Hello,

We sell drawing-machine kits to schools and hobbyists. We'd like you to design a small desktop pen plotter that takes its commands from a PC and draws with the user's own pen. We expect to sell about 400 a year at a middle price. The buyer puts it together at home with ordinary hand tools.

Most customers draw on DL cards, 99 x 210 mm, and the pen must reach the whole card. A full A4 sheet (210 x 297 mm) must also lie flat on the machine, though the pen need not reach all of it. Lines should land within 0.5 mm of where they belong.

The pens have barrels of 9 to 13 mm. They should press with 0.5 to 2.5 N, also where the sheet is 1 mm high or low. Between strokes the pen must rise at least 10 mm, and quickly, because a drawing has thousands of lifts. Some buyers will want to mount a tool of their own in place of the pen.

The machine has to fit on a shared desk: at most 320 mm wide, 460 mm deep and 200 mm high, with the moving parts in any position, not counting the pen and the cables. It should weigh no more than 4.5 kg, so that a pupil can carry it. It runs from the 12 V, 2 A adapter that we already stock, and connects by USB.

Classrooms are rough. Somebody will lean on the drawing head, so allow 50 N downward in line with the pen, and 20 N from a hand on the drawing surface. Wrong commands will drive it against the ends of its travel at full motor force. None of this may damage it. The rooms are between 10 and 40 °C and sometimes damp.

Regards

**Design reasoning**

**What has to move**

The card sets the travel: 99 x 210 mm, plus a little for laying it down by hand. I aim for a little over 100 x 210. The A4 sheet sets the bed.

I could move the sheet under a fixed bridge, but 297 mm of sheet with 210 mm of travel needs 507 mm of desk, and I have 460. So the sheet lies still and a gantry carries the pen over it. The frame is two side beams 338 mm long, with 220 mm clear between them, on two cross beams 260 mm long. Bolted slotted aluminium beams suit a kit: the buyer slides nuts along and needs no jig beyond a square.

**One belt, two fixed motors**

A motor on the gantry would add 205 g and another moving cable. I fix both drive motors to the frame and run one belt in an H. Turning the same way, they move the head; opposite ways, they move the gantry. Two crossed belts would avoid the twist that an H puts on the gantry, but need a second idler level. The gantry axles already hang 23 mm from plate to belt. At 65 N, my allowance for a taut belt with a stalled motor, an M5 core sees 65 x 23 / 6.4 = 234 MPa, and another 10 mm would take it to about 335 MPa. I keep one belt and accept the twist.

A 20-tooth pulley on 2 mm pitch feeds 40 mm a turn, or 80 microsteps a millimetre at 3,200 a turn. With the drivers at 0.8 A each motor gives about 120 N mm, so 120 / 6.37 = 19 N of belt pull. Two motors push the head with 38 N, and the belt runs 108 mm from the middle, so the twist is about 4 N m. Two long size 12 ball blocks on 280 mm rails share it.

Motors outside the beams would make the machine 260 + 2 x 42 = 344 mm wide. Behind the beams they give 282 mm.

The belt runs inside the side beams' top slots. A common slot narrows to 6.3 mm, which leaves a 6 mm belt 0.15 mm a side. I open these two slots to 9.2 mm, for 1.6 mm a side. That calls for an extrusion die of our own, the most doubtful cost in the design.

The side beams are 60 mm high. With 40 mm beams and the same head, the pen holder would reach down to 6 mm above the paper instead of 26 mm, where most pens still taper.

**Ends of travel**

There are no limit switches: the user pushes the head to the origin and software limits the travel. For wrong commands, a 3 mm aluminium finger behind each end of the gantry runs in the side beam's middle slot and meets steel nuts locked there. They allow 214 mm. Across, the belt anchor meets the carriage plates after 104 mm.

**Lifting and pressing the pen**

A lead screw of 2 mm lead would need 5.5 turns for an 11 mm lift. A 12-tooth, module 1 pinion does it in 0.3 of a turn, so I mount a third motor on the head and cut the rack into the window of an upright plate. Twelve teeth need a profile shift of 0.3 to avoid undercutting. The plate runs on a size 7 ball guide, and a 4 mm pin in a slot ends the stroke.

The rack alone would press the pen as hard as the motor can. So the pen sits on a second small guide with 1.5 mm of float down and 3 mm up. A light spring (0.15 N/mm, compressed 3 mm) gives 0.46 N, and the slide's weight gives about 0.95 N: 1.4 N at rest, 1.2 to 1.9 N over the float.

The holder has a 120° V and a thumbscrew. It screws to a tool plate with spare holes for buyers' own tools.

**Leaning on the head**

With no pen fitted, 50 N drives the rack plate down onto its pin. The pin then bends at 50 x 9.5 / 6.3 = 75 MPa. The slide stands on the carrier's 3.5 mm lower wall, which sees 50 x 11 / (40 x 3.5² / 6) = 7 MPa in PETG. The pen is 53 mm in front of the lift bracket's rear face, and the bracket pries on two M3 screws 3.5 mm from its ledge's rear edge: 50 x 60 / 3.5 = 860 N, or 430 N each, about 96 MPa in the core. The 3 mm head plate sees 50 x 61 / (32 x 3² / 6) = 64 MPa over the front edge of its ball block, counting only the block's 32 mm of width.

**A bed that can grow**

The bed is acrylic, 218 x 355 x 5 mm, resting on the cross beams 298 mm apart. Under 20 N in the middle it sinks 20 x 298³ / (48 x 3000 x 2270) = 1.6 mm; at 3 mm thick it would sink 7.5 mm. It grows about 0.67 mm from 10 to 40 °C, and I estimate 0.2 mm more in damp air. So flanged bushes take the screw force, the front pair locates the bed, and the rear pair stands in open slots.

**Making 400 a year**

Nearly all plates are laser cut from 5052 sheet 3 to 6 mm thick, tapped where needed and anodised, which needs no tooling. The rack's teeth are milled afterwards. The lift bracket and pen holder are milled from 6061, and the bushes and spacers turned. The pinion is hobbed steel. The pen carrier and belt anchor have shapes that sheet can't give, and are printed in PETG. Guides, motors, bearings, pulleys, belt, feet and screws are bought. The controller board, 74 x 60 mm, stands on a plate behind the rear cross beam.

**Putting it together**

The buyer slides the nuts in, squares the frame, then adds feet, bed and side rails. Motors go on at the rear and idlers at the front. Gantry and head are built on the table and lowered onto the side blocks; the stop fingers follow, because their toes reach into the side beams. Then the belt is threaded, clamped and tensioned by levering the front idler plates forward. The controller comes last. Before packing we press in the stop pin and the standoffs, and melt in the anchor's inserts.

**Check against the brief**

- DL card: met, 104 x 214 mm of travel. The field shifts 2.3 mm front to back between 9 and 13 mm barrels, so the card is aligned to the pen.
- A4 flat: met, on 218 x 355 mm of bed.
- Lines within 0.5 mm: to be tested. The inner belt runs slant, which alone puts the gantry out by about 5.7² / (2 x 50) = 0.3 mm near the rear stop. The gantry's twist adds to that. The software must correct the slant, and the twist is to be worked out.
- Barrels: met, 8 to 15 mm.
- Pen force and 1 mm of unevenness: not shown yet. The 1.2 to 1.9 N leave out the float guide's drag, which must stay under 0.6 N and is to be measured.
- Lift: met, 12.5 mm. It takes 0.37 of a motor turn; the time and the rack's wear are to be tested. With power off only the motor's detent holds the pen up, an estimated 15 N mm against 11, so that needs a test.
- Own tools: met, with seven spare M3 threads and two 6 mm holes.
- Size: met, 282 mm wide, about 410 mm deep with the head fully forward, 181 mm high with the rack raised, against 320, 460 and 200 mm.
- Mass: met by calculation, 3.9 kg against 4.5 kg.
- Supply: the windings take at most 6 x 0.8² x 2.4 = 9.2 W of the 24 W; the total is to be measured.
- USB: still open. So far the controller board is only an outline with its holes; its circuit and USB socket are to be designed.
- 50 N on the head: to be tested. The pin, bracket and head plate hold by calculation; the small guides' moment rating is to be confirmed with their supplier.
- 20 N on the bed: met, under 2 MPa in the middle. Near a free edge it sinks roughly twice as far, but even a few times the stress is far below acrylic's 70 MPa or so.
- Overrun: only the steady push is worked out, 19 N on each finger and 33 MPa at its toe, or 66 MPa if one finger meets its nut first and takes all 38 N. Across, 38 N on 9 x 4 mm of the belt anchor's end is about 1 MPa. The lift motor puts 120 / 6 = 20 N on its pin, under the 50 N above. The blow of the moving gantry and head must still be calculated from their mass and top speed.
- 10 to 40 °C, damp: not met yet. Front to back the bed grows 0.87 mm, less 0.22 mm for the beams, against 0.75 mm at the rear bushes and 2 mm behind the bed. Between the left and right bushes it grows about 0.46 mm, less 0.12 mm for the beams, against 0.3 mm of play, so a bed fitted at 10 °C binds. The holes on one side must be made wider. The steel pinion and rails can rust, so their oiling is to be settled and tested.
- Hand tools: met, with hex keys, a spanner and a blade.
- Middle price: not costed. The side beams' die decides it.

design.py (build123d, millimetres) builds the pieces and their assembly, and ends with product, the parts list, where each made piece names the folder of its shop programs. Its other words: bodies: what moves as one, the first standing still; joins: how the copies of a body hold; joints: a tree, each at 0 in the pose drawn; holds_by: the pair that keeps a setting, or hand, or load; stops: copies that meet at the end of a range; couples: gears, screws, belts and cables; followers: pushed along until they touch; springs: their two ends; cables: drawn only; order: each copy with the way it comes from, and how far; show: about six seconds of the product at work; in_place: wound, tied or threaded where it sits; carries: the load of its use; yearly: how many are made in a year; spec: the ratings, loads, sizes and flows of such a product; aside: pushed off its place meanwhile. Part 1 of 2:

FILE: design.py
"""Desktop H-bot pen plotter that draws a field of 100 x 210: one belt moves the head, a rack lifts the pen."""
from math import acos, asin, atan2, cos, degrees, hypot, pi, radians, sin, sqrt, tan

from build123d import *


# Screws: clearance holes; button heads (across, high, key); cap heads (across, key)
CLEAR = {2: 2.4, 3: 3.4, 4: 4.5, 5: 5.5}
BUTTON = {3: (5.7, 1.65, 2), 4: (7.6, 2.2, 2.5), 5: (9.5, 2.75, 3)}
CAP = {2: (3.8, 1.5), 3: (5.5, 2.5), 5: (8.5, 4)}
SUNK_D = 6.72  # countersunk M3 head, ISO 10642
INSERT_D, INSERT_L = 4, 4
WASHER_T = 1  # plain M5 washers under the motor plate screws and split M3 washers under the block screws

# Beams: 20 series V-slot, sawn from black anodised lengths
CELL, CORE_D, BEAM_R = 20, 4.2, 1
SLOT_HALF = [(4.6, 10), (3.15, 8.55), (3.15, 8.2), (5.5, 8.2), (5.5, 6.55), (2.85, 3.9)]
VOID_HALF = [(2.85, -6.1), (6.25, -2.7), (8.2, -2.7), (8.2, 2.7), (6.25, 2.7), (2.85, 6.1)]
BELT_SLOT = 9.2  # the side beams are extruded to order: the belt's two slots open wider than the idlers' flanges

# Frame: y = 0 at the front ends of the side beams
SIDES = (-1, 1)
SIDE_X, SIDE_L, SIDE_CELLS = 120, 338, 3
CROSS_L = 2 * SIDE_X + CELL
CROSS_Y = (CELL / 2, SIDE_L - CELL / 2)
FOOT_X, FOOT_H, FOOT_TOP_D, FOOT_END_D, FOOT_WEB = 106, 15, 20, 14, 5
END_CAP_T = 2.5
CROSS_Z = FOOT_H + CELL / 2
DECK_Z = FOOT_H + CELL
TOP_Z = DECK_Z + SIDE_CELLS * CELL
ANGLE_L, ANGLE_T, ANGLE_HOLE = 28, 3, 18  # corner brackets under the side beams
BED_W, BED_FRONT, BED_T, BED_R = 218, -19, 5, 3
BED_REAR = SIDE_L - 2  # the acrylic has room to grow in front of the controller plate
BED_SCREWS = [(s * 85, y) for y in CROSS_Y for s in SIDES]
BED_BUSH_D, BED_BUSH_L, BED_FLANGE_D, BED_FLANGE = 12, 3.9, 16, 1  # bushes take the screws' force off the acrylic
BED_HOLE, BED_BORE_D, BED_FLOOR = BED_BUSH_D + 0.3, BED_FLANGE_D + 1.5, BED_BUSH_L - 0.1
PAPER, PAPER_Y = (210, 297, 0.1), -4  # ISO 216 A4: the bed takes the whole sheet, the pen reaches its front middle
PAPER_Z = DECK_Z + BED_T + PAPER[2]
PLATE_T, THIN_T, PLATE_R = 4, 3, 5

# Miniature ball guides, sizes 12 and 7 with long blocks
MGN12 = dict(w=12, h=8, pitch=25, hole=3.5, bore=(6, 4.5), height=13, gap=3, block_w=27, grid=(20, 20), thread=(3, 3.5))
MGN7 = dict(w=7, h=4.8, pitch=15, hole=2.4, bore=(4.2, 2.3), height=8, gap=1.5, block_w=17, grid=(12, 13), thread=(2, 2.5))
BLOCK_BODY, BLOCK_END, LIFT_BLOCK_L = 32.4, 6.5, 30.8
SIDE_RAIL_L, SIDE_RAIL_Y, GANTRY_RAIL_L, LIFT_RAIL_L, FLOAT_RAIL_L = 280, 170, 150, 60, 40
SIDE_RAIL_FIXED, GANTRY_RAIL_FIXED, LIFT_RAIL_FIXED, FLOAT_RAIL_FIXED = (0, 4, 9), (0, 2, 5), (0, 3), (0, 2)  # the holes that take a screw

# NEMA 17 steppers
MOTOR_W, MOTOR_L, MOTOR_BELL, MOTOR_GRID, PILOT_D, PILOT_H, MOTOR_THREAD = 42, 34, 9, 31, 22, 2, 4.5
SHAFT_D, SHAFT_L, SHAFT_FLAT = 5, 22, 2
SOCKET, SOCKET_Z = (7, 14, 9), -26
MOTOR_Y, MOTOR_WINDOW_D, TONGUE_Y, TONGUE_SCREWS, TONGUE_HOLE = 360, 23, -47, (-27, -41), -34
SPACER_D, MOTOR_SPACER_L = 7, 17
MOTOR_Z = TOP_Z - MOTOR_SPACER_L

# GT2 belt, 20-tooth pulleys, idlers of two F625 bearings
BELT_PITCH, BELT_W, BELT_BACK, BELT_LAND, BELT_TOOTH = 2, 6, 0.38, 0.25, 0.75
TOOTH_TIP_R, BELT_END_L, CORDS = 0.55, 22, 8
BELT_Z = TOP_Z - CELL / 2
PULLEY_TEETH, PULLEY_D, PULLEY_L, PULLEY_FACE, PULLEY_FLANGE, PULLEY_SCREW = 20, 16, 16, 7.4, 1, 12
PULLEY_R = PULLEY_TEETH * BELT_PITCH / (2 * pi)
PULLEY_Z = BELT_Z - PULLEY_FACE / 2 - PULLEY_FLANGE
IDLER_D, IDLER_FLANGE_D, IDLER_RING_D, IDLER_W = 16, 18, 8.5, 5
COLLAR_L, IDLER_SPACER_L, AXLE_HOLE = 5, 12, 5.2
IDLER_Y, IDLER_PLATE_Y, IDLER_PLATE_T, IDLER_SCREWS = -10.5, (-17, 29), 5, (6.5, 23.5)

# Gantry
GANTRY_Y, GANTRY_L = 222, 210
GANTRY_Z = TOP_Z + MGN12["height"]
CARRIAGE_X, CARRIAGE_L = (-40, 13.5), 58  # from the middle of the side block
GANTRY_SCREWS, GANTRY_IDLER = (-20, -34), (-20.5, 23.5)
TIE_SLOT, TIE_SLOT_Y, CARRIAGE_HOLE_D = (9, 3), 24, 3

# Stops in y: a springy finger behind each end of the gantry meets two nuts locked in the side beam's middle slot
GANTRY_ENDS = (72, 286)  # the pen stays on the paper and the blocks on their rails
FINGER_X, FINGER_PAD, FINGER_HEEL, TOE_H, TOE_IN = 91, (-8, 13), 5, 4, 4.5
STOP_Z, SLOT_NUT_L, SLOT_DEPTH = DECK_Z + SIDE_CELLS * CELL / 2, 10, CELL / 2 - SLOT_HALF[-1][1]
STOPS_Y = (GANTRY_ENDS[0] + (CELL - SLOT_NUT_L) / 2, GANTRY_ENDS[1] + THIN_T + (CELL + SLOT_NUT_L) / 2)

# Head: x and y from the middle of the gantry block
HEAD_X, HEAD_W = 15, 69
HEAD_Z = GANTRY_Z + MGN12["height"]
HEAD_SLOT, HEAD_SLOT_X, HEAD_SPARE_Y = (3, 12.5), 29, -17
HEAD_PIN_HOLES, HEAD_PIN_D = [(28, 17), (-32, 16.5), (-32, 22.5)], 2
BRACKET_T, BRACKET_BOTTOM, BRACKET_BORE, BRACKET_R = 8, 72, 22.2, 5
BRACKET_Y = -CARRIAGE_L / 2 + BRACKET_T
LEDGE_W, LEDGE_H, LEDGE_SCREW_X = 7, 10, 14  # ledge under the head plate
LIFT_Z = 148
LIFT_MOTOR_SCREWS = [(s * MOTOR_GRID / 2, -s * MOTOR_GRID / 2) for s in SIDES]
ANCHOR_W, ANCHOR_Y, ANCHOR_RAMP, ANCHOR_SCREW = 56, (14, 23), 8, (20, 18)  # belt anchor, also the stop in x
CLAMP, CLAMP_GRID, CLAMP_SQUEEZE, CHANNEL_W = (40, 24), (26, 15), 0.08, 6.5  # belt clamp
BELT_Y = GANTRY_IDLER[1] - IDLER_D / 2 - BELT_BACK  # pitch line of the rear run
JAW_Y, CLAMP_Y = BELT_Y - BELT_LAND, BELT_Y + BELT_BACK - CLAMP_SQUEEZE

# Pen lift: heights from the middle of the pinion
MODULE, TEETH, SHIFT, PRESSURE, BACKLASH = 1, 12, 0.3, 20, 0.15
PINION_FACE, PINION_L, PINION_HUB_D, PINION_SCREW, PINION_TAP = 5, 11.5, 10, 8.5, 2.5  # hub and set screw
PITCH_R = MODULE * TEETH / 2
RACK_X = PITCH_R + SHIFT * MODULE
RACK_W, RACK_Z, RACK_GAPS, ROOT_R, ACCESS_D, ACCESS_Z = 43, (-75, 19), range(-7, 3), 0.55, 4, -1.5
WINDOW_X, WINDOW_Z, WINDOW_R = -8.5, (-25, 9), 1
RACK_Y = BRACKET_Y - BRACKET_T - MGN7["height"]
LIFT_RAIL_Z, LIFT_BLOCK_Z, LIFT_RANGE = -43, -50, (-1, 14)  # lift guide
STOP_PIN, STOP_PIN_D, STOP_PIN_L = (14, -43), 4, 18  # a dowel in a slot of the rack plate ends the lift
STOP_SEAT_D = 3.97  # reamed 5/32 inch

# Sprung pen slide on a second size 7 guide: heights from the middle of the tool plate
TOOL_X, TOOL_Z, TOOL_W, TOOL_H, TOOL_R = -5, 97, 51, 46, 3
CARRIER_W, CARRIER_Z, CARRIER_R = 52, (-24, 29), 4.5
CARRIER_BACK, CARRIER_GRID, WIDE_WASHER = 6, (25, 30), (9, 3.2, 0.8)
SLIDER_W, SLIDER_Z, SLIDER_T, FLOAT_RANGE = 40, (-19, 21), 6, (-1.5, 3)
ROOM_Z = (SLIDER_Z[0] + FLOAT_RANGE[0], SLIDER_Z[1] + FLOAT_RANGE[1])
SPRING_D, SPRING_WIRE, SPRING_COILS, SPRING_FREE, SPRING_L, SPRING_NOTCH = 5, 0.4, 15, 17, 14, 6
SPRING_Z = ROOM_Z[1] - SPRING_L
SLIDER_OUT = CARRIER_BACK + MGN7["height"]
TOOL_OUT = SLIDER_OUT + SLIDER_T
CARRIER_D = TOOL_OUT - 0.5
TOOL_SCREWS = [(s * x, z) for x, z in ((14.5, 17.5), (12.5, -6.5)) for s in SIDES]
TOOL_SPARES = [(s * x, z) for x, z in ((21, 5), (21, -9), (15, -13.5)) for s in SIDES] + [(21, -13.5)]
TOOL_BIG, TOOL_BIG_D = [(s * 15, 1) for s in SIDES], 6

# Pen holder: a V for barrels of 8 to 15
HOLDER_W, HOLDER_L, HOLDER_BASE, HOLDER_Z, HOLDER_R = 20, 44, 7, -8.5, 4
VEE_APEX, VEE_ANGLE, VEE_W, VEE_R = 3, 120, 16, 3.5
COLLAR_H, COLLAR_IN, COLLAR_OUT = 12, 20, 23.5
HOLDER_SCREWS, HOLDER_SEAT, HOLDER_BORE = (-10.5, 17), 3.5, 8  # behind the pen
HOLDER_TAPS = [(0, HOLDER_Z + z) for z in HOLDER_SCREWS]
THUMB_L, KNOB_D, KNOB_T = 16, 10, 3
PEN_D = 12.5
PEN_OUT = VEE_APEX + PEN_D / 2 / sin(radians(VEE_ANGLE / 2))

# Controller
PANEL_X, PANEL_W, PANEL_Z, PANEL_SCREW_X = -12, 110, (10, 68), 44
PANEL_SLOT, PANEL_SLOT_AT, PANEL_HOLE = (5.5, 18), (-32.5, 49), (-34.5, 64)
BOARD_X, BOARD_Z, BOARD, BOARD_R = -6.5, 39, (74, 60, 1.6), 3
BOARD_HOLES = [(s * 30, v) for v in (-24, 0) for s in SIDES]
BOARD_TIE_HOLES, BOARD_HOLE_D = [(s * 33.5, 26.5) for s in SIDES], 3.2
STANDOFF_D, STANDOFF_L = 4.2, 12  # self-clinching: the plate's metal flows into a groove under the flush head
PLUGS_U, PLUGS_V, PLUG_H = (-17, 0, 17), -25, 7
WRAP_D, WRAP_PITCH = 7.5, 12
CLIP_X, CLIP_REACH, CLIP_W = -76, 11, 10

BASE = (Align.CENTER, Align.CENTER, Align.MIN)
HANG = (Align.CENTER, Align.CENTER, Align.MAX)


def grid(dx, dy):
    return [(i * dx / 2, j * dy / 2) for i in SIDES for j in SIDES]


def both_halves(half):
    return half + [(-x, y) for x, y in reversed(half)]


def span(width, ends, radius=0):
    """A rectangle, centred in x, between two heights."""
    with BuildSketch() as sketch:
        with Locations((0, sum(ends) / 2)):
            Rectangle(width, ends[1] - ends[0])
        if radius:
            fillet(sketch.vertices(), radius)
    return sketch.sketch


def plate(outline, thickness, *holes):
    """A flat piece on z = 0; holes: (diameter, places)."""
    with BuildPart() as part:
        extrude(outline, thickness, dir=(0, 0, 1))
        for diameter, places in holes:
            with Locations(*places):
                Hole(diameter / 2)
    return part.part


def turned(*points):
    """A round piece from its half section, (radius, z)."""
    with BuildPart() as part:
        with BuildSketch(Plane.XZ):
            Polygon(*points, align=None)
        revolve(axis=Axis.Z)
    return part.part


def sleeve(outer, bore, length):
    return turned((bore / 2, 0), (outer / 2, 0), (outer / 2, length), (bore / 2, length))


# ---- Frame

def beam_section(cells):
    with BuildSketch() as slot:
        Polygon(*both_halves(SLOT_HALF), align=None)
    with BuildSketch() as section:
        RectangleRounded(CELL, cells * CELL, BEAM_R)
        with GridLocations(0, CELL, 1, cells):
            Circle(CORE_D / 2, mode=Mode.SUBTRACT)
            for angle in (90, 270):
                add(slot.sketch, rotation=angle, mode=Mode.SUBTRACT)
        for end, angle in ((1, 0), (-1, 180)):
            with Locations((0, end * (cells - 1) * CELL / 2)):
                add(slot.sketch, rotation=angle, mode=Mode.SUBTRACT)
        if cells > 1:
            with GridLocations(0, CELL, 1, cells - 1):
                Polygon(*both_halves(VOID_HALF), align=None, mode=Mode.SUBTRACT)
            with Locations(*[(s * CELL / 2, (cells - 1) * CELL / 2) for s in SIDES]):
                Rectangle(CELL / 5, BELT_SLOT, mode=Mode.SUBTRACT)
    return section.sketch


def beam(cells, length):
    with BuildPart() as part:
        extrude(beam_section(cells), length / 2, both=True)
    return part.part


def make_side_beam():
    return beam(SIDE_CELLS, SIDE_L)


def make_cross_beam():
    return beam(1, CROSS_L)


def make_gantry_beam():
    return beam(1, GANTRY_L)


def make_bed():
    """Located by the front bushes; the rear ones stand in open slots, so that it can grow."""
    with BuildPart() as part:
        with BuildSketch():
            add(span(BED_W, (BED_FRONT, BED_REAR), BED_R))
            with Locations(*[(x, SIDE_L) for x, _ in BED_SCREWS[2:]]):
                SlotCenterToCenter(CELL + 2, BED_HOLE, rotation=90, mode=Mode.SUBTRACT)
        extrude(amount=BED_T)
        with Locations(*[(x, y, BED_T) for x, y in BED_SCREWS]):
            CounterBoreHole(BED_HOLE / 2, BED_BORE_D / 2, BED_T - BED_FLOOR)
    return part.part


def make_bed_bush():
    """Stands across the cross beam's slot; its flange keeps the bed down."""
    bore, top = CLEAR[3] / 2, BED_BUSH_L + BED_FLANGE
    return turned((bore, 0), (BED_BUSH_D / 2, 0), (BED_BUSH_D / 2, BED_BUSH_L), (BED_FLANGE_D / 2, BED_BUSH_L), (BED_FLANGE_D / 2, top),
                  (SUNK_D / 2, top), (bore, top - SUNK_D / 2 + bore))


def make_motor_plate():
    with BuildSketch() as outline:
        RectangleRounded(MOTOR_W, MOTOR_W, 3)
        add(span(CELL, (TONGUE_Y, 0), 2))
        fillet([v for v in outline.vertices() if abs(v.Y + MOTOR_W / 2) + abs(abs(v.X) - CELL / 2) < 0.01], 2)
    return plate(outline.sketch, PLATE_T,
                 (MOTOR_WINDOW_D, [(0, 0)]), (CLEAR[3], grid(MOTOR_GRID, MOTOR_GRID)),  # NEMA 17 face
                 (CLEAR[5], [(0, y) for y in TONGUE_SCREWS]), (3, [(0, TONGUE_HOLE)]))


def make_idler_plate():
    return plate(span(CELL, IDLER_PLATE_Y, 3), IDLER_PLATE_T,
                 (AXLE_HOLE, [(0, IDLER_Y)]), (CLEAR[5], [(0, y) for y in IDLER_SCREWS]))


def make_motor_spacer():
    return sleeve(SPACER_D, CLEAR[3], MOTOR_SPACER_L)


def make_idler_spacer():
    return sleeve(SPACER_D, AXLE_HOLE, IDLER_SPACER_L)


def make_collar():
    return sleeve(SPACER_D, AXLE_HOLE, COLLAR_L)


def make_controller_plate():
    with BuildSketch() as outline:
        add(span(PANEL_W, PANEL_Z, PLATE_R))
        with Locations(PANEL_SLOT_AT):
            Rectangle(*PANEL_SLOT, mode=Mode.SUBTRACT)
    return plate(outline.sketch, THIN_T,
                 (CLEAR[5], [(s * PANEL_SCREW_X, CROSS_Z) for s in SIDES]), (CLEAR[3], [PANEL_HOLE]),
                 (STANDOFF_D, [(BOARD_X - PANEL_X + u, BOARD_Z + v) for u, v in BOARD_HOLES]))


def make_board():
    with BuildSketch() as outline:
        RectangleRounded(*BOARD[:2], BOARD_R)
    return plate(outline.sketch, BOARD[2], (BOARD_HOLE_D, BOARD_HOLES + BOARD_TIE_HOLES))


# ---- Gantry and head

def make_carriage_plate():
    with BuildSketch() as outline:
        with Locations((sum(CARRIAGE_X) / 2, 0)):
            RectangleRounded(CARRIAGE_X[1] - CARRIAGE_X[0], CARRIAGE_L, PLATE_R)
        with GridLocations(0, 2 * TIE_SLOT_Y, 1, 2):
            Rectangle(*TIE_SLOT, mode=Mode.SUBTRACT)
    return plate(outline.sketch, PLATE_T,
                 (CLEAR[3], grid(*MGN12["grid"])), (CARRIAGE_HOLE_D, [(0, 0)]),  # MGN12H block
                 (CLEAR[4], [(x, 0) for x in GANTRY_SCREWS]),
                 (AXLE_HOLE, [(GANTRY_IDLER[0], s * GANTRY_IDLER[1]) for s in SIDES]))


def make_stop_finger():
    """About its screw; the top edge lies against the carriage plate, the toe runs in the side beam's slot."""
    (inner, outer), tip, toe = FINGER_PAD, SIDE_X - CELL / 2 + TOE_IN - FINGER_X, STOP_Z - GANTRY_Z + CELL / 2
    with BuildSketch() as outline:
        Polygon((inner, CELL / 2), (inner, -CELL / 2), (FINGER_HEEL, toe - TOE_H / 2), (tip, toe - TOE_H / 2), (tip, toe + TOE_H / 2),
                (outer, toe + TOE_H / 2), (outer, CELL / 2), align=None)
        fillet(outline.vertices(), 1.5)
    return plate(outline.sketch, THIN_T, (CLEAR[5], [(0, 0)]))


LEDGE_SCREWS = [(s * LEDGE_SCREW_X, BRACKET_Y + LEDGE_W / 2) for s in SIDES]
ANCHOR_SCREWS = [(s * ANCHOR_SCREW[0], ANCHOR_SCREW[1]) for s in SIDES]


def make_head_plate():
    with BuildSketch() as outline:
        RectangleRounded(HEAD_W, CARRIAGE_L, PLATE_R)
        add(span(MOTOR_W + 0.6, (-CARRIAGE_L / 2, BRACKET_Y)), mode=Mode.SUBTRACT)  # notch for the lift bracket
        with GridLocations(2 * HEAD_SLOT_X, 0, 2, 1):
            Rectangle(*HEAD_SLOT, mode=Mode.SUBTRACT)
    return plate(outline.sketch, THIN_T,
                 (CLEAR[3], grid(*MGN12["grid"]) + LEDGE_SCREWS + ANCHOR_SCREWS),  # MGN12H block, bracket, anchor
                 (AXLE_HOLE, [(s * HEAD_SLOT_X, HEAD_SPARE_Y) for s in SIDES]), (HEAD_PIN_D, HEAD_PIN_HOLES))


def rail_holes(guide, length):
    count = int((length - guide["pitch"] / 2) // guide["pitch"]) + 1
    return [(k - (count - 1) / 2) * guide["pitch"] for k in range(count)]


LIFT_RAIL_SCREWS = [(0, LIFT_RAIL_Z + rail_holes(MGN7, LIFT_RAIL_L)[k]) for k in LIFT_RAIL_FIXED]
LEDGE_TOP = HEAD_Z - LIFT_Z


def make_lift_bracket():
    """The motor's face lies on z = 0, the lift rail on the top."""
    with BuildPart() as part:
        extrude(span(MOTOR_W, (BRACKET_BOTTOM - LIFT_Z, MOTOR_W / 2), BRACKET_R), BRACKET_T)
        extrude(span(MOTOR_W, (LEDGE_TOP - LEDGE_H, LEDGE_TOP)), -LEDGE_W)
        Hole(BRACKET_BORE / 2)  # NEMA 17 pilot
        for diameter, places in ((CLEAR[3], LIFT_MOTOR_SCREWS), (2, LIFT_RAIL_SCREWS), (STOP_SEAT_D, [STOP_PIN])):
            with Locations(*places):
                Hole(diameter / 2)
        with Locations(*[Pos(x, LEDGE_TOP, BRACKET_Y - y) * Rot(-90, 0, 0) for x, y in LEDGE_SCREWS]):
            Hole(3 / 2, LEDGE_H)
    return part.part


def make_pinion():
    angle = radians(PRESSURE)
    base_r, root_r, tip_r = PITCH_R * cos(angle), RACK_X - 1.25 * MODULE, RACK_X + MODULE

    def flank(r, side):
        roll = acos(min(1, base_r / r))
        half = (pi / 2 + 2 * SHIFT * tan(angle)) / TEETH + tan(angle) - angle - tan(roll) + roll
        return r * cos(half), side * r * sin(half)

    with BuildPart() as part:
        with BuildSketch(Plane.XY.offset(PINION_L - PINION_FACE)):
            Circle(root_r)
            with BuildSketch(mode=Mode.PRIVATE) as tooth:
                with BuildLine():
                    for s in SIDES:
                        Spline(*[flank(base_r + (tip_r - base_r) * k / 4, s) for k in range(5)])
                    ThreePointArc(flank(tip_r, -1), (tip_r, 0), flank(tip_r, 1))
                    Polyline(flank(base_r, -1), (0, 0), flank(base_r, 1))
                make_face()
            with PolarLocations(0, TEETH):
                add(tooth.sketch)
        extrude(amount=PINION_FACE)
        Cylinder(PINION_HUB_D / 2, PINION_L, align=BASE)
        Hole(SHAFT_D / 2)
        with Locations(Pos(0, 0, PINION_L - PINION_SCREW) * Rot(0, 90, 0)):
            Cylinder(PINION_TAP / 2, PINION_HUB_D, align=BASE, mode=Mode.SUBTRACT)  # M2.5 set screw on the shaft's flat
    return part.part


# One gap of the rack, from the pitch line: its mouth, and where its flank meets the round root
GAP_HALF, SLOPE = pi * MODULE / 4 + BACKLASH / 2, radians(PRESSURE)
RACK_ROOT_X = (GAP_HALF - ROOT_R / cos(SLOPE)) / tan(SLOPE)
RACK_MOUTH = (-MODULE, GAP_HALF + MODULE * tan(SLOPE))
RACK_ROOT = (RACK_ROOT_X + ROOT_R * sin(SLOPE), ROOT_R * cos(SLOPE))


def plain_window():
    return Pos((WINDOW_X + RACK_X - MODULE) / 2, 0) * span(RACK_X - MODULE - WINDOW_X, WINDOW_Z, WINDOW_R)


def stop_slot():
    with BuildSketch() as slot:
        with Locations((STOP_PIN[0], STOP_PIN[1] - sum(LIFT_RANGE) / 2)):
            SlotOverall(LIFT_RANGE[1] - LIFT_RANGE[0] + STOP_PIN_D, STOP_PIN_D + 1, rotation=90)
    return slot.sketch

def on_rack(places):
    """From places on the carrier to places on the rack plate."""
    return [(x + TOOL_X, z + TOOL_Z - LIFT_Z) for x, z in places]


LIFT_BLOCK_SCREWS = [(x, LIFT_BLOCK_Z + z) for x, z in grid(*MGN7["grid"])]
CARRIER_SCREWS = grid(*CARRIER_GRID)
FLOAT_RAIL_SCREWS = [(0, rail_holes(MGN7, FLOAT_RAIL_L)[k]) for k in FLOAT_RAIL_FIXED]


def make_rack_plate():
    with BuildSketch() as gap:
        with BuildLine():
            flanks = Polyline(RACK_ROOT, RACK_MOUTH, *[(x, -y) for x, y in (RACK_MOUTH, RACK_ROOT)])
            ThreePointArc(flanks @ 1, (RACK_ROOT_X + ROOT_R, 0), flanks @ 0)
        make_face()
    with BuildSketch() as outline:
        add(span(RACK_W, RACK_Z, PLATE_R))
        add([plain_window(), stop_slot()], mode=Mode.SUBTRACT)
        with Locations(*[(RACK_X, k * pi * MODULE) for k in RACK_GAPS]):
            add(gap.sketch, mode=Mode.SUBTRACT)
    return plate(outline.sketch, PLATE_T,
                 (ACCESS_D, [(x, z + ACCESS_Z) for x, z in grid(MOTOR_GRID, MOTOR_GRID)]),
                 (CLEAR[2], LIFT_BLOCK_SCREWS),  # MGN7H block
                 (3, on_rack(CARRIER_SCREWS)), (2, on_rack(FLOAT_RAIL_SCREWS)))  # M3 for the carrier, M2 for the MGN7 rail in it


def make_carrier():
    """A channel: the float rail lies on its floor, and its two walls stop the slider."""
    with BuildPart() as part:
        extrude(span(CARRIER_W, CARRIER_Z), CARRIER_D)
        fillet(part.edges().group_by(Axis.Z)[-1].sort_by(Axis.Y)[-1], CARRIER_R)
        with BuildSketch(Plane.XY.offset(CARRIER_BACK)):
            add(span(CARRIER_W, ROOM_Z))
        extrude(amount=CARRIER_D, mode=Mode.SUBTRACT)
        extrude(span(SPRING_NOTCH, (FLOAT_RAIL_L / 2 + 0.5, ROOM_Z[1])), SLIDER_OUT - 0.5)  # keeps the spring's top in the slider's notch
        heads = [(x - TOOL_X, z + LIFT_Z - TOOL_Z) for x, z in LIFT_BLOCK_SCREWS]
        for diameter, places in ((CLEAR[3], CARRIER_SCREWS), (CLEAR[2], FLOAT_RAIL_SCREWS), (CLEAR[4], heads)):
            with Locations(*places):
                Hole(diameter / 2)
    return part.part


def make_slider():
    """Lies between the float block and the tool plate; the spring stands in its notch."""
    with BuildSketch() as outline:
        add(span(SLIDER_W, SLIDER_Z, 2))
        add(span(SPRING_NOTCH, (SPRING_Z, SLIDER_Z[1])), mode=Mode.SUBTRACT)
    return plate(outline.sketch, SLIDER_T, (CLEAR[3], TOOL_SCREWS), (CLEAR[2], grid(*MGN7["grid"])))  # MGN7H block


def make_tool_plate():
    return plate(span(TOOL_W, (-TOOL_H / 2, TOOL_H / 2), TOOL_R), THIN_T,
                 (3, TOOL_SCREWS + HOLDER_TAPS + TOOL_SPARES), (TOOL_BIG_D, TOOL_BIG),  # M3; spares for other tools
                 (CLEAR[4], grid(*MGN7["grid"])))  # for the heads of the slider screws, behind the holder


def make_spring():
    return sleeve(SPRING_D, SPRING_D - 2 * SPRING_WIRE, SPRING_L)


def pen_opening():
    vee_top = VEE_APEX + VEE_W / 2 / tan(radians(VEE_ANGLE / 2))
    with BuildSketch() as opening:
        Polygon((0, VEE_APEX), *both_halves([(VEE_W / 2, vee_top), (VEE_W / 2, COLLAR_IN)]), align=None)
        fillet(opening.vertices(), VEE_R)
    return opening.sketch


def make_pen_holder():
    """The tool plate lies on z = 0; the pen lies along y."""
    with BuildPart() as part:
        Box(HOLDER_W, COLLAR_H, COLLAR_OUT, align=BASE)
        fillet(part.edges().filter_by(Axis.Y).group_by(Axis.Z)[-1], HOLDER_R)
        Box(HOLDER_W, HOLDER_L, HOLDER_BASE, align=BASE)
        extrude(Plane.XZ * pen_opening(), HOLDER_L, both=True, mode=Mode.SUBTRACT)
        with Locations(*[(0, y, HOLDER_SEAT) for y in HOLDER_SCREWS]):
            Cylinder(HOLDER_BORE / 2, HOLDER_BASE, align=BASE, mode=Mode.SUBTRACT)
            CounterSinkHole(CLEAR[3] / 2, SUNK_D / 2, counter_sink_angle=90)
        with Locations((0, 0, COLLAR_OUT)):
            Hole(3 / 2, COLLAR_OUT - COLLAR_IN)  # M3 for the thumbscrew
    return part.part


def make_belt_anchor():
    """Hangs from the head plate, z = 0 at the belt's middle; the belt lies in a toothed channel, and the clamp seats on the inserts beside it."""
    top, bottom, knee, jaw_back = HEAD_Z - BELT_Z, -CLAMP[1] / 2, CLAMP[1] / 2 + 1, JAW_Y - INSERT_L
    channel = [(CLAMP_Y, -CHANNEL_W / 2 - 1), (JAW_Y, -CHANNEL_W / 2), (JAW_Y, CHANNEL_W / 2), (CLAMP_Y, CHANNEL_W / 2 + 1)]
    with BuildPart() as part:
        with BuildSketch(Plane.YZ):
            Polygon((ANCHOR_Y[0], top), (ANCHOR_Y[0], knee + ANCHOR_RAMP + INSERT_L), (jaw_back, knee + ANCHOR_RAMP), (jaw_back, bottom),
                    (CLAMP_Y, bottom), *channel, (CLAMP_Y, knee), (ANCHOR_Y[1], knee + ANCHOR_RAMP), (ANCHOR_Y[1], top), align=None)
        extrude(amount=ANCHOR_W / 2, both=True)
        with BuildSketch():
            with Locations((0, JAW_Y)):
                with GridLocations(BELT_PITCH, 0, ANCHOR_W // BELT_PITCH - 1, 1):
                    Rectangle(2 * TOOTH_TIP_R, BELT_TOOTH, align=(Align.CENTER, Align.MAX))
        extrude(amount=CHANNEL_W / 2, both=True, mode=Mode.SUBTRACT)
        with Locations(*[(x, y, top) for x, y in ANCHOR_SCREWS]):
            Hole(INSERT_D / 2, INSERT_L + 3)
        with Locations(*[Pos(x, CLAMP_Y, z) * Rot(-90, 0, 0) for x, z in grid(*CLAMP_GRID)]):
            Hole(INSERT_D / 2, CLAMP_Y - jaw_back)
    return part.part


def make_belt_clamp():
    return plate(span(CLAMP[0], (-CLAMP[1] / 2, CLAMP[1] / 2), 2), PLATE_T, (CLEAR[3], grid(*CLAMP_GRID)))


# ---- Bought parts

def screw(d, length):
    """ISO 7380 button head."""
    across, high, key = BUTTON[d]
    with BuildPart() as part:
        with BuildSketch(Plane.XZ):
            with BuildLine():
                Polyline((0.2 * across, high), (0, high), (0, -length), (d / 2, -length), (d / 2, 0), (across / 2, 0), (across / 2, 0.15 * high))
                RadiusArc((across / 2, 0.15 * high), (0.2 * across, high), -0.6 * across)
            make_face()
        revolve(axis=Axis.Z)
        with BuildSketch(Plane.XY.offset(high)):
            RegularPolygon(key / 2, 6, major_radius=False)
        extrude(amount=-0.6 * high, mode=Mode.SUBTRACT)
    return part.part


def keyed(body, top, key):
    with BuildPart() as part:
        add(body)
        with BuildSketch(Plane.XY.offset(top)):
            RegularPolygon(key / 2, 6, major_radius=False)
        extrude(amount=-0.7 * key, mode=Mode.SUBTRACT)
    return part.part


def cap_screw(d, length):
    """ISO 4762."""
    r, key = CAP[d][0] / 2, CAP[d][1]
    return keyed(turned((0, -length), (d / 2, -length), (d / 2, 0), (r, 0), (r, 0.9 * d), (0.9 * r, d), (0, d)), d, key)


def set_screw(d, length):
    """ISO 4026."""
    return keyed(turned((0, -length), (0.37 * d, -length), (d / 2, 0.13 * d - length), (d / 2, 0), (0, 0)), 0, d / 2)


def sunk_screw(length):
    """ISO 10642 M3."""
    return keyed(turned((0, -length), (1.5, -length), (1.5, 1.5 - SUNK_D / 2), (SUNK_D / 2, 0), (0, 0)), 0, 2)


def dowel(d, length):
    """ISO 2338."""
    return turned((0, 0), (0.4 * d, 0), (d / 2, 0.1 * d), (d / 2, length - 0.1 * d), (0.4 * d, length), (0, length))


def make_cable_clip():
    """A P-clip, its doubled tab on z = 0 and its loop along y."""
    r = (WRAP_D + THIN_T) / 2
    with BuildPart() as part:
        with BuildSketch(Plane.XZ):
            with Locations((-CLIP_W / 2, 0)):
                Rectangle(CLIP_W / 2 + CLIP_REACH, THIN_T, align=Align.MIN)
            with Locations((CLIP_REACH, r)):
                Circle(r)
                Circle(WRAP_D / 2, mode=Mode.SUBTRACT)
        extrude(amount=CLIP_W / 2, both=True)
        Hole(AXLE_HOLE / 2)
    return part.part


def make_thumbscrew():
    r = KNOB_D / 2
    return turned((0, -THUMB_L), (1.5, -THUMB_L), (1.5, 0), (r, 0), (r, KNOB_T - 0.4), (r - 0.4, KNOB_T), (0, KNOB_T))


def nut(height, collar=0):
    with BuildPart() as part:
        with BuildSketch():
            RegularPolygon(4, 6, major_radius=False)
        extrude(amount=height)
        Cylinder(3.7, height + collar, align=BASE)
        Hole(5 / 2)
    return part.part


def slot_nut(d):
    """For a 6 mm slot along x; the beam's face is z = 0."""
    with BuildPart() as part:
        with BuildSketch(Plane.YZ):
            Polygon(*both_halves([(3.6, -4.8), (5, -3.4), (5, -1.8), (3, -1.8), (3, -0.4)]), align=None)
        extrude(amount=SLOT_NUT_L / 2, both=True)
        Hole(d / 2)
    return part.part


def make_corner_bracket():
    with BuildPart() as part:
        with BuildSketch(Plane.YZ):
            Polygon((0, 0), (0, -CELL), (ANGLE_T, -CELL), (ANGLE_L, -ANGLE_T), (ANGLE_L, 0), align=None)
        extrude(amount=CELL / 2 - 1, both=True)
        with Locations((0, ANGLE_T + ANGLE_L / 2, -ANGLE_T)):
            Box(CELL - 6, ANGLE_L, CELL, align=HANG, mode=Mode.SUBTRACT)
        with Locations((0, ANGLE_HOLE), Pos(0, 0, -CELL / 2) * Rot(90, 0, 0)):
            Hole(CLEAR[5] / 2, ANGLE_T)
    return part.part


def make_foot():
    return turned((2.25, 0), (FOOT_TOP_D / 2, 0), (FOOT_END_D / 2 + 0.2, FOOT_H - 1), (FOOT_END_D / 2 - 0.7, FOOT_H),
                  (4.6, FOOT_H), (4.6, FOOT_WEB), (2.25, FOOT_WEB))


def make_end_cap():
    with BuildPart() as part:
        with BuildSketch():
            RectangleRounded(CELL, CELL, BEAM_R)
        extrude(amount=END_CAP_T)
        chamfer(part.edges().group_by(Axis.Z)[-1], 0.5)
        Cylinder(CORE_D / 2 + 0.02, 6, align=HANG)  # the peg has crush ribs
    return part.part


def rail_section(guide, play=0):
    with BuildSketch() as section:
        add(span(guide["w"] + 2 * play, (0, guide["h"] + play)))
        with Locations(*[(s * guide["w"] / 2, 0.7 * guide["h"]) for s in SIDES]):
            Circle(guide["w"] / 10 - play, mode=Mode.SUBTRACT)
    return Plane.XZ * section.sketch


def rail(guide, length):
    """Along y, standing on z = 0."""
    with BuildPart() as part:
        extrude(rail_section(guide), length / 2, both=True)
        chamfer(part.edges().filter_by(Axis.X).group_by(Axis.Z)[-1], guide["h"] / 10)
        with Locations(*[(0, y, guide["h"]) for y in rail_holes(guide, length)]):
            CounterBoreHole(guide["hole"] / 2, guide["bore"][0] / 2, guide["bore"][1])
    return part.part


def block(guide, length, end=False):
    """A block's steel body, or one of its end caps with the seal."""
    with BuildPart() as part:
        extrude(Plane.XZ * span(guide["block_w"], (guide["gap"], guide["height"] - 0.4 * end), 0.5), length / 2, both=True)
        extrude(rail_section(guide, 0.04), length, both=True, mode=Mode.SUBTRACT)
        if not end:
            with Locations(*[(x, y, guide["height"]) for x, y in grid(*guide["grid"])]):
                Hole(guide["thread"][0] / 2, guide["thread"][1])
    return part.part


def make_motor():
    with BuildPart() as part:
        for top, length, corner in ((0, MOTOR_BELL, 3), (-MOTOR_BELL, MOTOR_L - 2 * MOTOR_BELL, 6), (MOTOR_BELL - MOTOR_L, MOTOR_BELL, 3)):
            with BuildSketch(Plane.XY.offset(top)) as square:
                Rectangle(MOTOR_W, MOTOR_W)
                chamfer(square.vertices(), corner)
            extrude(amount=-length)
        with Locations(((MOTOR_W + SOCKET[0]) / 2, 0, -MOTOR_L)):
            Box(*SOCKET[:2], MOTOR_L + SOCKET_Z - SOCKET[2] / 2, align=BASE)  # ledge under the socket
        Cylinder(PILOT_D / 2, PILOT_H, align=BASE)
        Hole(SHAFT_D / 2 + 0.02, MOTOR_L - 4)
        with Locations(*grid(MOTOR_GRID, MOTOR_GRID)):
            Hole(3 / 2, MOTOR_THREAD)
    return part.part


def make_motor_shaft():
    with BuildPart() as part:
        with Locations((0, 0, SHAFT_L)):
            Cylinder(SHAFT_D / 2, SHAFT_L + MOTOR_L - 4, align=HANG)
        with Locations((SHAFT_FLAT + SHAFT_D / 2, 0, SHAFT_L)):
            Box(SHAFT_D, SHAFT_D, 15, align=HANG, mode=Mode.SUBTRACT)
    return part.part


def make_motor_socket():
    with BuildPart() as part:
        with Locations(((MOTOR_W + SOCKET[0]) / 2, 0, SOCKET_Z)):
            Box(*SOCKET)
    return part.part


def make_pulley():
    r, tip, top = PULLEY_D / 2, PULLEY_R - BELT_LAND, PULLEY_FLANGE + PULLEY_FACE
    with BuildPart() as part:
        add(turned((0, 0), (r, 0), (r, PULLEY_FLANGE), (tip, PULLEY_FLANGE), (tip, top), (r, top), (r, PULLEY_L), (0, PULLEY_L)))
        with BuildSketch(Plane.XY.offset(PULLEY_FLANGE)):
            with PolarLocations(tip - 0.2, PULLEY_TEETH):
                Circle(0.6)
        extrude(amount=PULLEY_FACE, mode=Mode.SUBTRACT)
        Hole(SHAFT_D / 2)
        with Locations(Pos(0, 0, PULLEY_SCREW) * Rot(0, 90, 0)):
            Cylinder(3 / 2, r, align=BASE, mode=Mode.SUBTRACT)
    return part.part


def make_idler_ring():
    """Outer ring and shields of an F625 bearing, the flange away from z = 0."""
    r, flange, shield, bore = IDLER_D / 2, IDLER_FLANGE_D / 2, IDLER_D / 2 - 1.3, IDLER_RING_D / 2 + 0.02
    return turned((bore, 0.3), (shield, 0.3), (shield, 0), (r - 0.3, 0), (r, 0.3), (r, IDLER_W - 1), (flange, IDLER_W - 1),
                  (flange, IDLER_W), (shield, IDLER_W), (shield, IDLER_W - 0.3), (bore, IDLER_W - 0.3))


def make_pen():
    """Grip, barrel, refill, sleeve and button of a ballpoint pen, its tip at z = 0."""
    r = PEN_D / 2
    with BuildPart() as grip:
        with BuildSketch(Plane.XZ):
            with BuildLine():
                Polyline((5.3, 28), (5.3, 42), (0, 42), (0, 0), (0.25, 0), (1.2, 3))
                TangentArc((5.3, 28), (1.2, 3), tangent=(0, -1))
            make_face()
        revolve(axis=Axis.Z)
    barrel = turned((4.5, 42), (r, 42), (r, 121), (4.6, 123), (4.6, 133), (3.2, 133), (3.2, 120), (4.5, 120))
    return grip.part, barrel, turned((0, 42), (4.5, 42), (4.5, 75), (0, 75)), turned((0, 75), (4.5, 75), (4.5, 120), (0, 120)), \
        turned((0, 120), (3.2, 120), (3.2, 142), (2.6, 142.6), (0, 142.6))


def make_paper():
    with BuildPart() as part:
        Box(*PAPER, align=(Align.CENTER, Align.MIN, Align.MIN))
    return part.part


# ---- Places

FRONT, BACK, UNDER, ALONG = Rot(90, 0, 0), Rot(-90, 0, 0), Rot(180, 0, 0), Rot(0, 0, 90)
ACROSS = Rot(0, 90, 0)
inward = {-1: Rot(0, 0, 0), 1: Rot(0, 0, 180)}
head = Pos(HEAD_X, GANTRY_Y, 0)
lift_motor = head * Pos(0, BRACKET_Y, LIFT_Z) * FRONT
lift_rail = lift_motor * Pos(0, 0, BRACKET_T)
rack = head * Pos(0, RACK_Y, LIFT_Z) * FRONT
pinion = rack * Pos(0, 0, PLATE_T - PINION_L) * Rot(0, 0, 180)
carrier = head * Pos(TOOL_X, RACK_Y - PLATE_T, TOOL_Z) * FRONT
float_rail, slider, tool = (carrier * Pos(0, 0, out) for out in (CARRIER_BACK, SLIDER_OUT, TOOL_OUT))
spring = slider * Pos(0, SPRING_Z, SLIDER_T / 2) * BACK
holder = tool * Pos(0, HOLDER_Z, THIN_T)
pen = Pos(HEAD_X + TOOL_X, holder.position.Y - PEN_OUT, PAPER_Z)
anchor = head * Pos(0, 0, BELT_Z)
clamp = anchor * Pos(0, CLAMP_Y) * BACK
drives = [Pos(s * SIDE_X, MOTOR_Y, MOTOR_Z) * inward[s] for s in SIDES]
motors = drives + [lift_motor * Rot(0, 0, 180)]
carriages = [Pos(s * SIDE_X, GANTRY_Y, GANTRY_Z) * inward[-s] for s in SIDES]
front_idlers = [Pos(s * SIDE_X, IDLER_Y, 0) for s in SIDES]
gantry_idlers = [Pos(s * (SIDE_X + GANTRY_IDLER[0]), GANTRY_Y + e * GANTRY_IDLER[1], 0) for s in SIDES for e in SIDES]
bearings = [p * Pos(0, 0, BELT_Z) * turn for p in front_idlers + gantry_idlers for turn in (Rot(), UNDER)]
corners = [Pos(s * SIDE_X, y, DECK_Z) * inward[e] for e, y in zip(SIDES, (CELL, SIDE_L - CELL)) for s in SIDES]
board = Pos(BOARD_X, SIDE_L + STANDOFF_L, BOARD_Z) * Rot(0, 0, 180) * FRONT

# Seats on a beam's face, x along its slot
foot_seats = [Pos(s * FOOT_X, y, FOOT_H) * UNDER for y in CROSS_Y for s in SIDES]
bed_seats = [Pos(x, y, DECK_Z) for x, y in BED_SCREWS]
corner_seats = [c * Pos(0, 0, -CELL / 2) * BACK for c in corners] + [c * Pos(0, ANGLE_HOLE) * UNDER * ALONG for c in corners]
panel_seats = [Pos(x, SIDE_L, CROSS_Z) * BACK for x in (PANEL_X - PANEL_SCREW_X, PANEL_X + PANEL_SCREW_X, CLIP_X - CLIP_REACH)]
idler_seats = [Pos(s * SIDE_X, y, TOP_Z) * ALONG for s in SIDES for y in IDLER_SCREWS]
motor_seats = [Pos(s * SIDE_X, MOTOR_Y + y, TOP_Z) * ALONG for s in SIDES for y in TONGUE_SCREWS]
rail_seats = [Pos(s * SIDE_X, SIDE_RAIL_Y + rail_holes(MGN12, SIDE_RAIL_L)[k], TOP_Z) * ALONG for s in SIDES for k in SIDE_RAIL_FIXED]
rail_seats += [Pos(rail_holes(MGN12, GANTRY_RAIL_L)[k], GANTRY_Y, GANTRY_Z) for k in GANTRY_RAIL_FIXED]
gantry_seats = [c * Pos(x, 0) for c in carriages for x in GANTRY_SCREWS]
finger_seats = [Pos(s * FINGER_X, GANTRY_Y + CELL / 2, GANTRY_Z - CELL / 2) * BACK for s in SIDES]
stop_seats = [Pos(s * (SIDE_X - CELL / 2), y, STOP_Z) * inward[s] * ACROSS * ALONG for s in SIDES for y in STOPS_Y]


# ---- Belt: one open length with both ends in the anchor, drawn as five stretches and its cords

# Its way from end to end: body, centre and pitch radius of each wheel, negative where its back runs on the wheel
TOOTH_R, BACK_R = IDLER_D / 2 + BELT_TOOTH + BELT_LAND, -IDLER_D / 2 - BELT_BACK

WHEELS = [("head", anchor * Pos(-BELT_PITCH / 2, BELT_Y), 0), ("gantry", gantry_idlers[1], BACK_R), ("frame", drives[0], PULLEY_R),
          ("frame", front_idlers[0], TOOTH_R), ("gantry", gantry_idlers[0], BACK_R), ("gantry", gantry_idlers[2], BACK_R),
          ("frame", front_idlers[1], TOOTH_R), ("frame", drives[1], PULLEY_R), ("gantry", gantry_idlers[3], BACK_R),
          ("head", anchor * Pos(BELT_PITCH / 2, BELT_Y), 0)]
runs = [b.position - a.position for (_, a, _), (_, b, _) in zip(WHEELS, WHEELS[1:])]
headings = [atan2(run.Y, run.X) - asin((b[2] - a[2]) / hypot(run.X, run.Y)) for run, a, b in zip(runs, WHEELS, WHEELS[1:])]


def wrap(k, offset=0):
    """Start, middle and end of the belt's arc on wheel k, offset toward the teeth: (point, heading)."""
    _, wheel, r = WHEELS[k]
    start, end = headings[max(k - 1, 0)], headings[min(k, len(headings) - 1)]
    turn = (end - start) % (2 * pi) - (2 * pi if r < 0 else 0)
    return [(Vector(wheel.position.X + (r - offset) * sin(a), wheel.position.Y - (r - offset) * cos(a)), Vector(cos(a), sin(a)))
            for a in ([start, start + turn / 2, start + turn] if r else [start])]


def belt_length(k, first_tooth):
    """The toothed belt round wheels k and k + 1."""
    def line(offset):
        one, two = ([point for point, _ in wrap(n, offset)] for n in (k, k + 1))
        return Wire([Edge.make_three_point_arc(*one), Edge.make_line(one[2], two[0]), Edge.make_three_point_arc(*two)])

    back, pitch, land = line(-BELT_BACK), line(0), line(BELT_LAND)
    teeth = [(first_tooth + n * BELT_PITCH) / pitch.length for n in range(int((pitch.length - first_tooth) / BELT_PITCH))]
    with BuildPart() as part:
        with BuildSketch():
            with BuildLine():
                add([back, land])
                for end in (0, 1):
                    Line(back @ end, land @ end)
            make_face()
            with Locations(*[pitch @ t + (pitch % t).rotate(Axis.Z, 90) * (BELT_LAND + BELT_TOOTH - TOOTH_TIP_R) for t in teeth]):
                Circle(TOOTH_TIP_R)
        extrude(amount=BELT_W / 2, both=True)
    return part.part


def make_belt_side():
    """Round a pulley, in mesh with it, along the outer slot and round the front idler."""
    return belt_length(2, PULLEY_R * (pi / 2 - headings[1]) + BELT_PITCH)


def make_belt_crossing():
    return belt_length(4, BELT_PITCH / 2)


def make_belt_end():
    with BuildPart() as part:
        with BuildSketch():
            add(span(BELT_END_L, (-BELT_LAND, BELT_BACK)))
            with Locations((0, TOOTH_TIP_R - BELT_LAND - BELT_TOOTH)):
                with GridLocations(BELT_PITCH, 0, BELT_END_L // BELT_PITCH, 1):
                    Circle(TOOTH_TIP_R)
        extrude(amount=BELT_W / 2, both=True)
    return part.part


# ---- Assembly

def put(part, places, up=0):
    return [place * Pos(0, 0, up) * part for place in places]


def spots(origin, points):
    return [origin * Pos(*point) for point in points]


if __name__ == "__main__":
    m3_nut, m4_nut, m5_nut = (slot_nut(d) for d in (3, 4, 5))
    block_body, block_end = block(MGN12, BLOCK_BODY), block(MGN12, BLOCK_END, end=True)
    block_ends = [(0, s * (BLOCK_BODY + BLOCK_END) / 2) for s in SIDES]
    side_blocks = [Pos(s * SIDE_X, GANTRY_Y, TOP_Z) for s in SIDES]
    gantry_block = head * Pos(0, 0, GANTRY_Z) * ALONG
    head_plate = head * Pos(0, 0, HEAD_Z)
    motor_posts = [p for d in drives for p in spots(d, grid(MOTOR_GRID, MOTOR_GRID))]
    block_screws = [p for c in carriages for p in spots(c, grid(*MGN12["grid"]))]
    fingers = [Pos(seat.position + (0, THIN_T / 2)) * inward[-s] * FRONT for s, seat in zip(SIDES, finger_seats)]
    pen_grip, pen_barrel, pen_refill, pen_sleeve, pen_button = make_pen()
    assembly = Compound(children=[
        *put(make_side_beam(), [Pos(s * SIDE_X, SIDE_L / 2, (DECK_Z + TOP_Z) / 2) * FRONT for s in SIDES]),  # Side beam
        *put(make_cross_beam(), [Pos(0, y, CROSS_Z) * ACROSS for y in CROSS_Y]),  # Cross beam
        *put(make_end_cap(), [Pos(0, y, CROSS_Z) * Rot(0, s * 90, 0) for y in CROSS_Y for s in SIDES], CROSS_L / 2),  # End cap
        *put(make_corner_bracket(), corners),  # Corner bracket
        *put(m5_nut, corner_seats),  # Corner nut
        *put(screw(5, 8), corner_seats, ANGLE_T),  # Corner screw
        *put(make_foot(), foot_seats),  # Foot
        *put(m4_nut, foot_seats),  # Foot nut
        *put(screw(4, 10), foot_seats, FOOT_WEB),  # Foot screw
        Pos(0, 0, DECK_Z) * make_bed(),  # Bed-1
        *put(m3_nut, bed_seats),  # Bed nut
        *put(make_bed_bush(), bed_seats),  # Bed bush
        *put(sunk_screw(10), bed_seats, BED_BUSH_L + BED_FLANGE),  # Bed screw
        Pos(0, PAPER_Y, DECK_Z + BED_T) * make_paper(),  # Paper-1
        *put(rail(MGN12, SIDE_RAIL_L), [Pos(s * SIDE_X, SIDE_RAIL_Y, TOP_Z) for s in SIDES]),  # Side rail
        *put(block_body, side_blocks),  # Side block
        *put(block_end, [p for b in side_blocks for p in spots(b, block_ends)]),  # Side block end
        *put(m3_nut, rail_seats),  # Rail nut
        *put(cap_screw(3, 8), rail_seats, MGN12["h"] - MGN12["bore"][1]),  # Rail screw
        *put(make_motor_plate(), [Pos(s * SIDE_X, MOTOR_Y, TOP_Z) for s in SIDES]),  # Motor plate
        *put(m5_nut, motor_seats),  # Motor plate nut
        *put(sleeve(10, 5.3, WASHER_T), motor_seats, PLATE_T),  # Motor plate washer
        *put(screw(5, 10), motor_seats, PLATE_T + WASHER_T),  # Motor plate screw
        *put(make_motor(), motors),  # Motor
        *put(make_motor_shaft(), motors),  # Motor shaft
        *put(make_motor_socket(), motors),  # Motor socket
        *put(make_motor_spacer(), motor_posts),  # Motor spacer
        *put(screw(3, 25), motor_posts, MOTOR_SPACER_L + PLATE_T),  # Motor screw
        *put(make_pulley(), drives, PULLEY_Z - MOTOR_Z),  # Pulley
        *put(set_screw(3, 4), [d * Pos(0, 0, PULLEY_Z - MOTOR_Z + PULLEY_SCREW) * ACROSS for d in drives], SHAFT_FLAT + 4),  # Set screw
        *put(make_idler_plate(), [Pos(s * SIDE_X, 0, TOP_Z) for s in SIDES]),  # Idler plate
        *put(m5_nut, idler_seats),  # Idler plate nut
        *put(screw(5, 10), idler_seats, IDLER_PLATE_T),  # Idler plate screw
        *put(cap_screw(5, 25), front_idlers, TOP_Z + IDLER_PLATE_T),  # Front axle
        *put(nut(4.7), [p * Pos(0, 0, BELT_Z) * UNDER for p in front_idlers], IDLER_W),  # Front axle nut
        *put(make_collar(), [p * Pos(0, 0, TOP_Z) for p in front_idlers] + [p * Pos(0, 0, GANTRY_Z) for p in gantry_idlers], -COLLAR_L),  # Collar
        *put(sleeve(IDLER_RING_D, 5, IDLER_W), bearings),  # Idler hub
        *put(make_idler_ring(), bearings),  # Idler ring
        *put(make_carriage_plate(), carriages),  # Carriage plate
        *put(sleeve(5.6, 3.1, WASHER_T), block_screws, PLATE_T),  # Block washer
        *put(screw(3, 8), block_screws, PLATE_T + WASHER_T),  # Block screw
        Pos(0, GANTRY_Y, GANTRY_Z - CELL / 2) * ACROSS * make_gantry_beam(),  # Gantry beam-1
        *put(m4_nut, gantry_seats),  # Gantry nut
        *put(screw(4, 8), gantry_seats, PLATE_T),  # Gantry screw
        *put(make_stop_finger(), fingers, -THIN_T / 2),  # Stop finger
        *put(m5_nut, finger_seats),  # Finger nut
        *put(screw(5, 8), finger_seats, THIN_T),  # Finger screw
        *put(m5_nut, stop_seats),  # Slot stop nut
        *put(set_screw(5, 6), stop_seats, 6 - SLOT_DEPTH),  # Slot stop screw
        *put(screw(5, 40), gantry_idlers, GANTRY_Z + PLATE_T),  # Gantry axle
        *put(make_idler_spacer(), gantry_idlers, GANTRY_Z - COLLAR_L - IDLER_SPACER_L),  # Idler spacer
        *put(sleeve(10, 5.3, WASHER_T), gantry_idlers, BELT_Z + IDLER_W),  # Washer
        *put(nut(4.7, 1.5), [p * Pos(0, 0, BELT_Z) * UNDER for p in gantry_idlers], IDLER_W),  # Lock nut
        Pos(0, GANTRY_Y, GANTRY_Z) * ALONG * rail(MGN12, GANTRY_RAIL_L),  # Gantry rail-1
        gantry_block * block_body,  # Gantry block-1
        *put(block_end, spots(gantry_block, block_ends)),  # Gantry block end
        head_plate * make_head_plate(),  # Head plate-1
        *put(screw(3, 6), spots(head_plate, grid(*MGN12["grid"])), THIN_T),  # Head screw
        lift_motor * make_lift_bracket(),  # Lift bracket-1
        *put(screw(3, 8), spots(head_plate, LEDGE_SCREWS), THIN_T),  # Bracket screw
        *put(screw(3, 12), spots(lift_rail, LIFT_MOTOR_SCREWS)),  # Lift motor screw
        lift_rail * Pos(0, LIFT_RAIL_Z) * rail(MGN7, LIFT_RAIL_L),  # Lift rail-1
        lift_rail * Pos(0, LIFT_BLOCK_Z) * block(MGN7, LIFT_BLOCK_L),  # Lift block-1
        *put(cap_screw(2, 8), spots(lift_rail, LIFT_RAIL_SCREWS), MGN7["h"] - MGN7["bore"][1]),  # Lift rail screw
        lift_motor * Pos(*STOP_PIN, 1) * dowel(STOP_PIN_D, STOP_PIN_L),  # Stop pin-1
        pinion * make_pinion(),  # Pinion-1
        pinion * Pos(SHAFT_FLAT + 3, 0, PINION_L - PINION_SCREW) * ACROSS * set_screw(PINION_TAP, 3),  # Pinion screw-1
        rack * make_rack_plate(),  # Rack plate-1
        *put(cap_screw(2, 6), spots(rack, LIFT_BLOCK_SCREWS), PLATE_T),  # Rack screw
        carrier * make_carrier(),  # Carrier-1
        *put(sleeve(*WIDE_WASHER), spots(float_rail, CARRIER_SCREWS)),  # Carrier washer
        *put(screw(3, 10), spots(float_rail, CARRIER_SCREWS), WIDE_WASHER[2]),  # Carrier screw
        float_rail * rail(MGN7, FLOAT_RAIL_L),  # Float rail-1
        float_rail * block(MGN7, LIFT_BLOCK_L),  # Float block-1
        *put(cap_screw(2, 12), spots(float_rail, FLOAT_RAIL_SCREWS), MGN7["h"] - MGN7["bore"][1]),  # Float rail screw
        slider * make_slider(),  # Slider-1
        *put(cap_screw(2, 8), spots(tool, grid(*MGN7["grid"]))),  # Slider screw
        spring * make_spring(),  # Spring-1
        tool * make_tool_plate(),  # Tool plate-1
        *put(screw(3, 10), [p * UNDER for p in spots(slider, TOOL_SCREWS)]),  # Tool screw
        holder * make_pen_holder(),  # Pen holder-1
        *put(sunk_screw(6), spots(tool, HOLDER_TAPS), THIN_T + HOLDER_SEAT),  # Holder screw
        *put(make_belt_side(), [Pos(0, 0, BELT_Z) * Rot(0, a, 0) for a in (0, 180)]),  # Belt side
        Pos(0, 0, BELT_Z) * make_belt_crossing(),  # Belt crossing-1
        *put(make_belt_end(), spots(anchor, [(s * (BELT_END_L + BELT_PITCH) / 2, BELT_Y) for s in SIDES])),  # Belt end
        anchor * make_belt_anchor(),  # Belt anchor-1
        clamp * make_belt_clamp(),  # Belt clamp-1
        *put(screw(3, 8), spots(head_plate, ANCHOR_SCREWS) + spots(clamp * Pos(0, 0, PLATE_T - THIN_T), grid(*CLAMP_GRID)), THIN_T),  # Anchor screw
        *put(sleeve(INSERT_D, 3, -INSERT_L), spots(head_plate, ANCHOR_SCREWS) + spots(clamp, grid(*CLAMP_GRID))),  # Insert
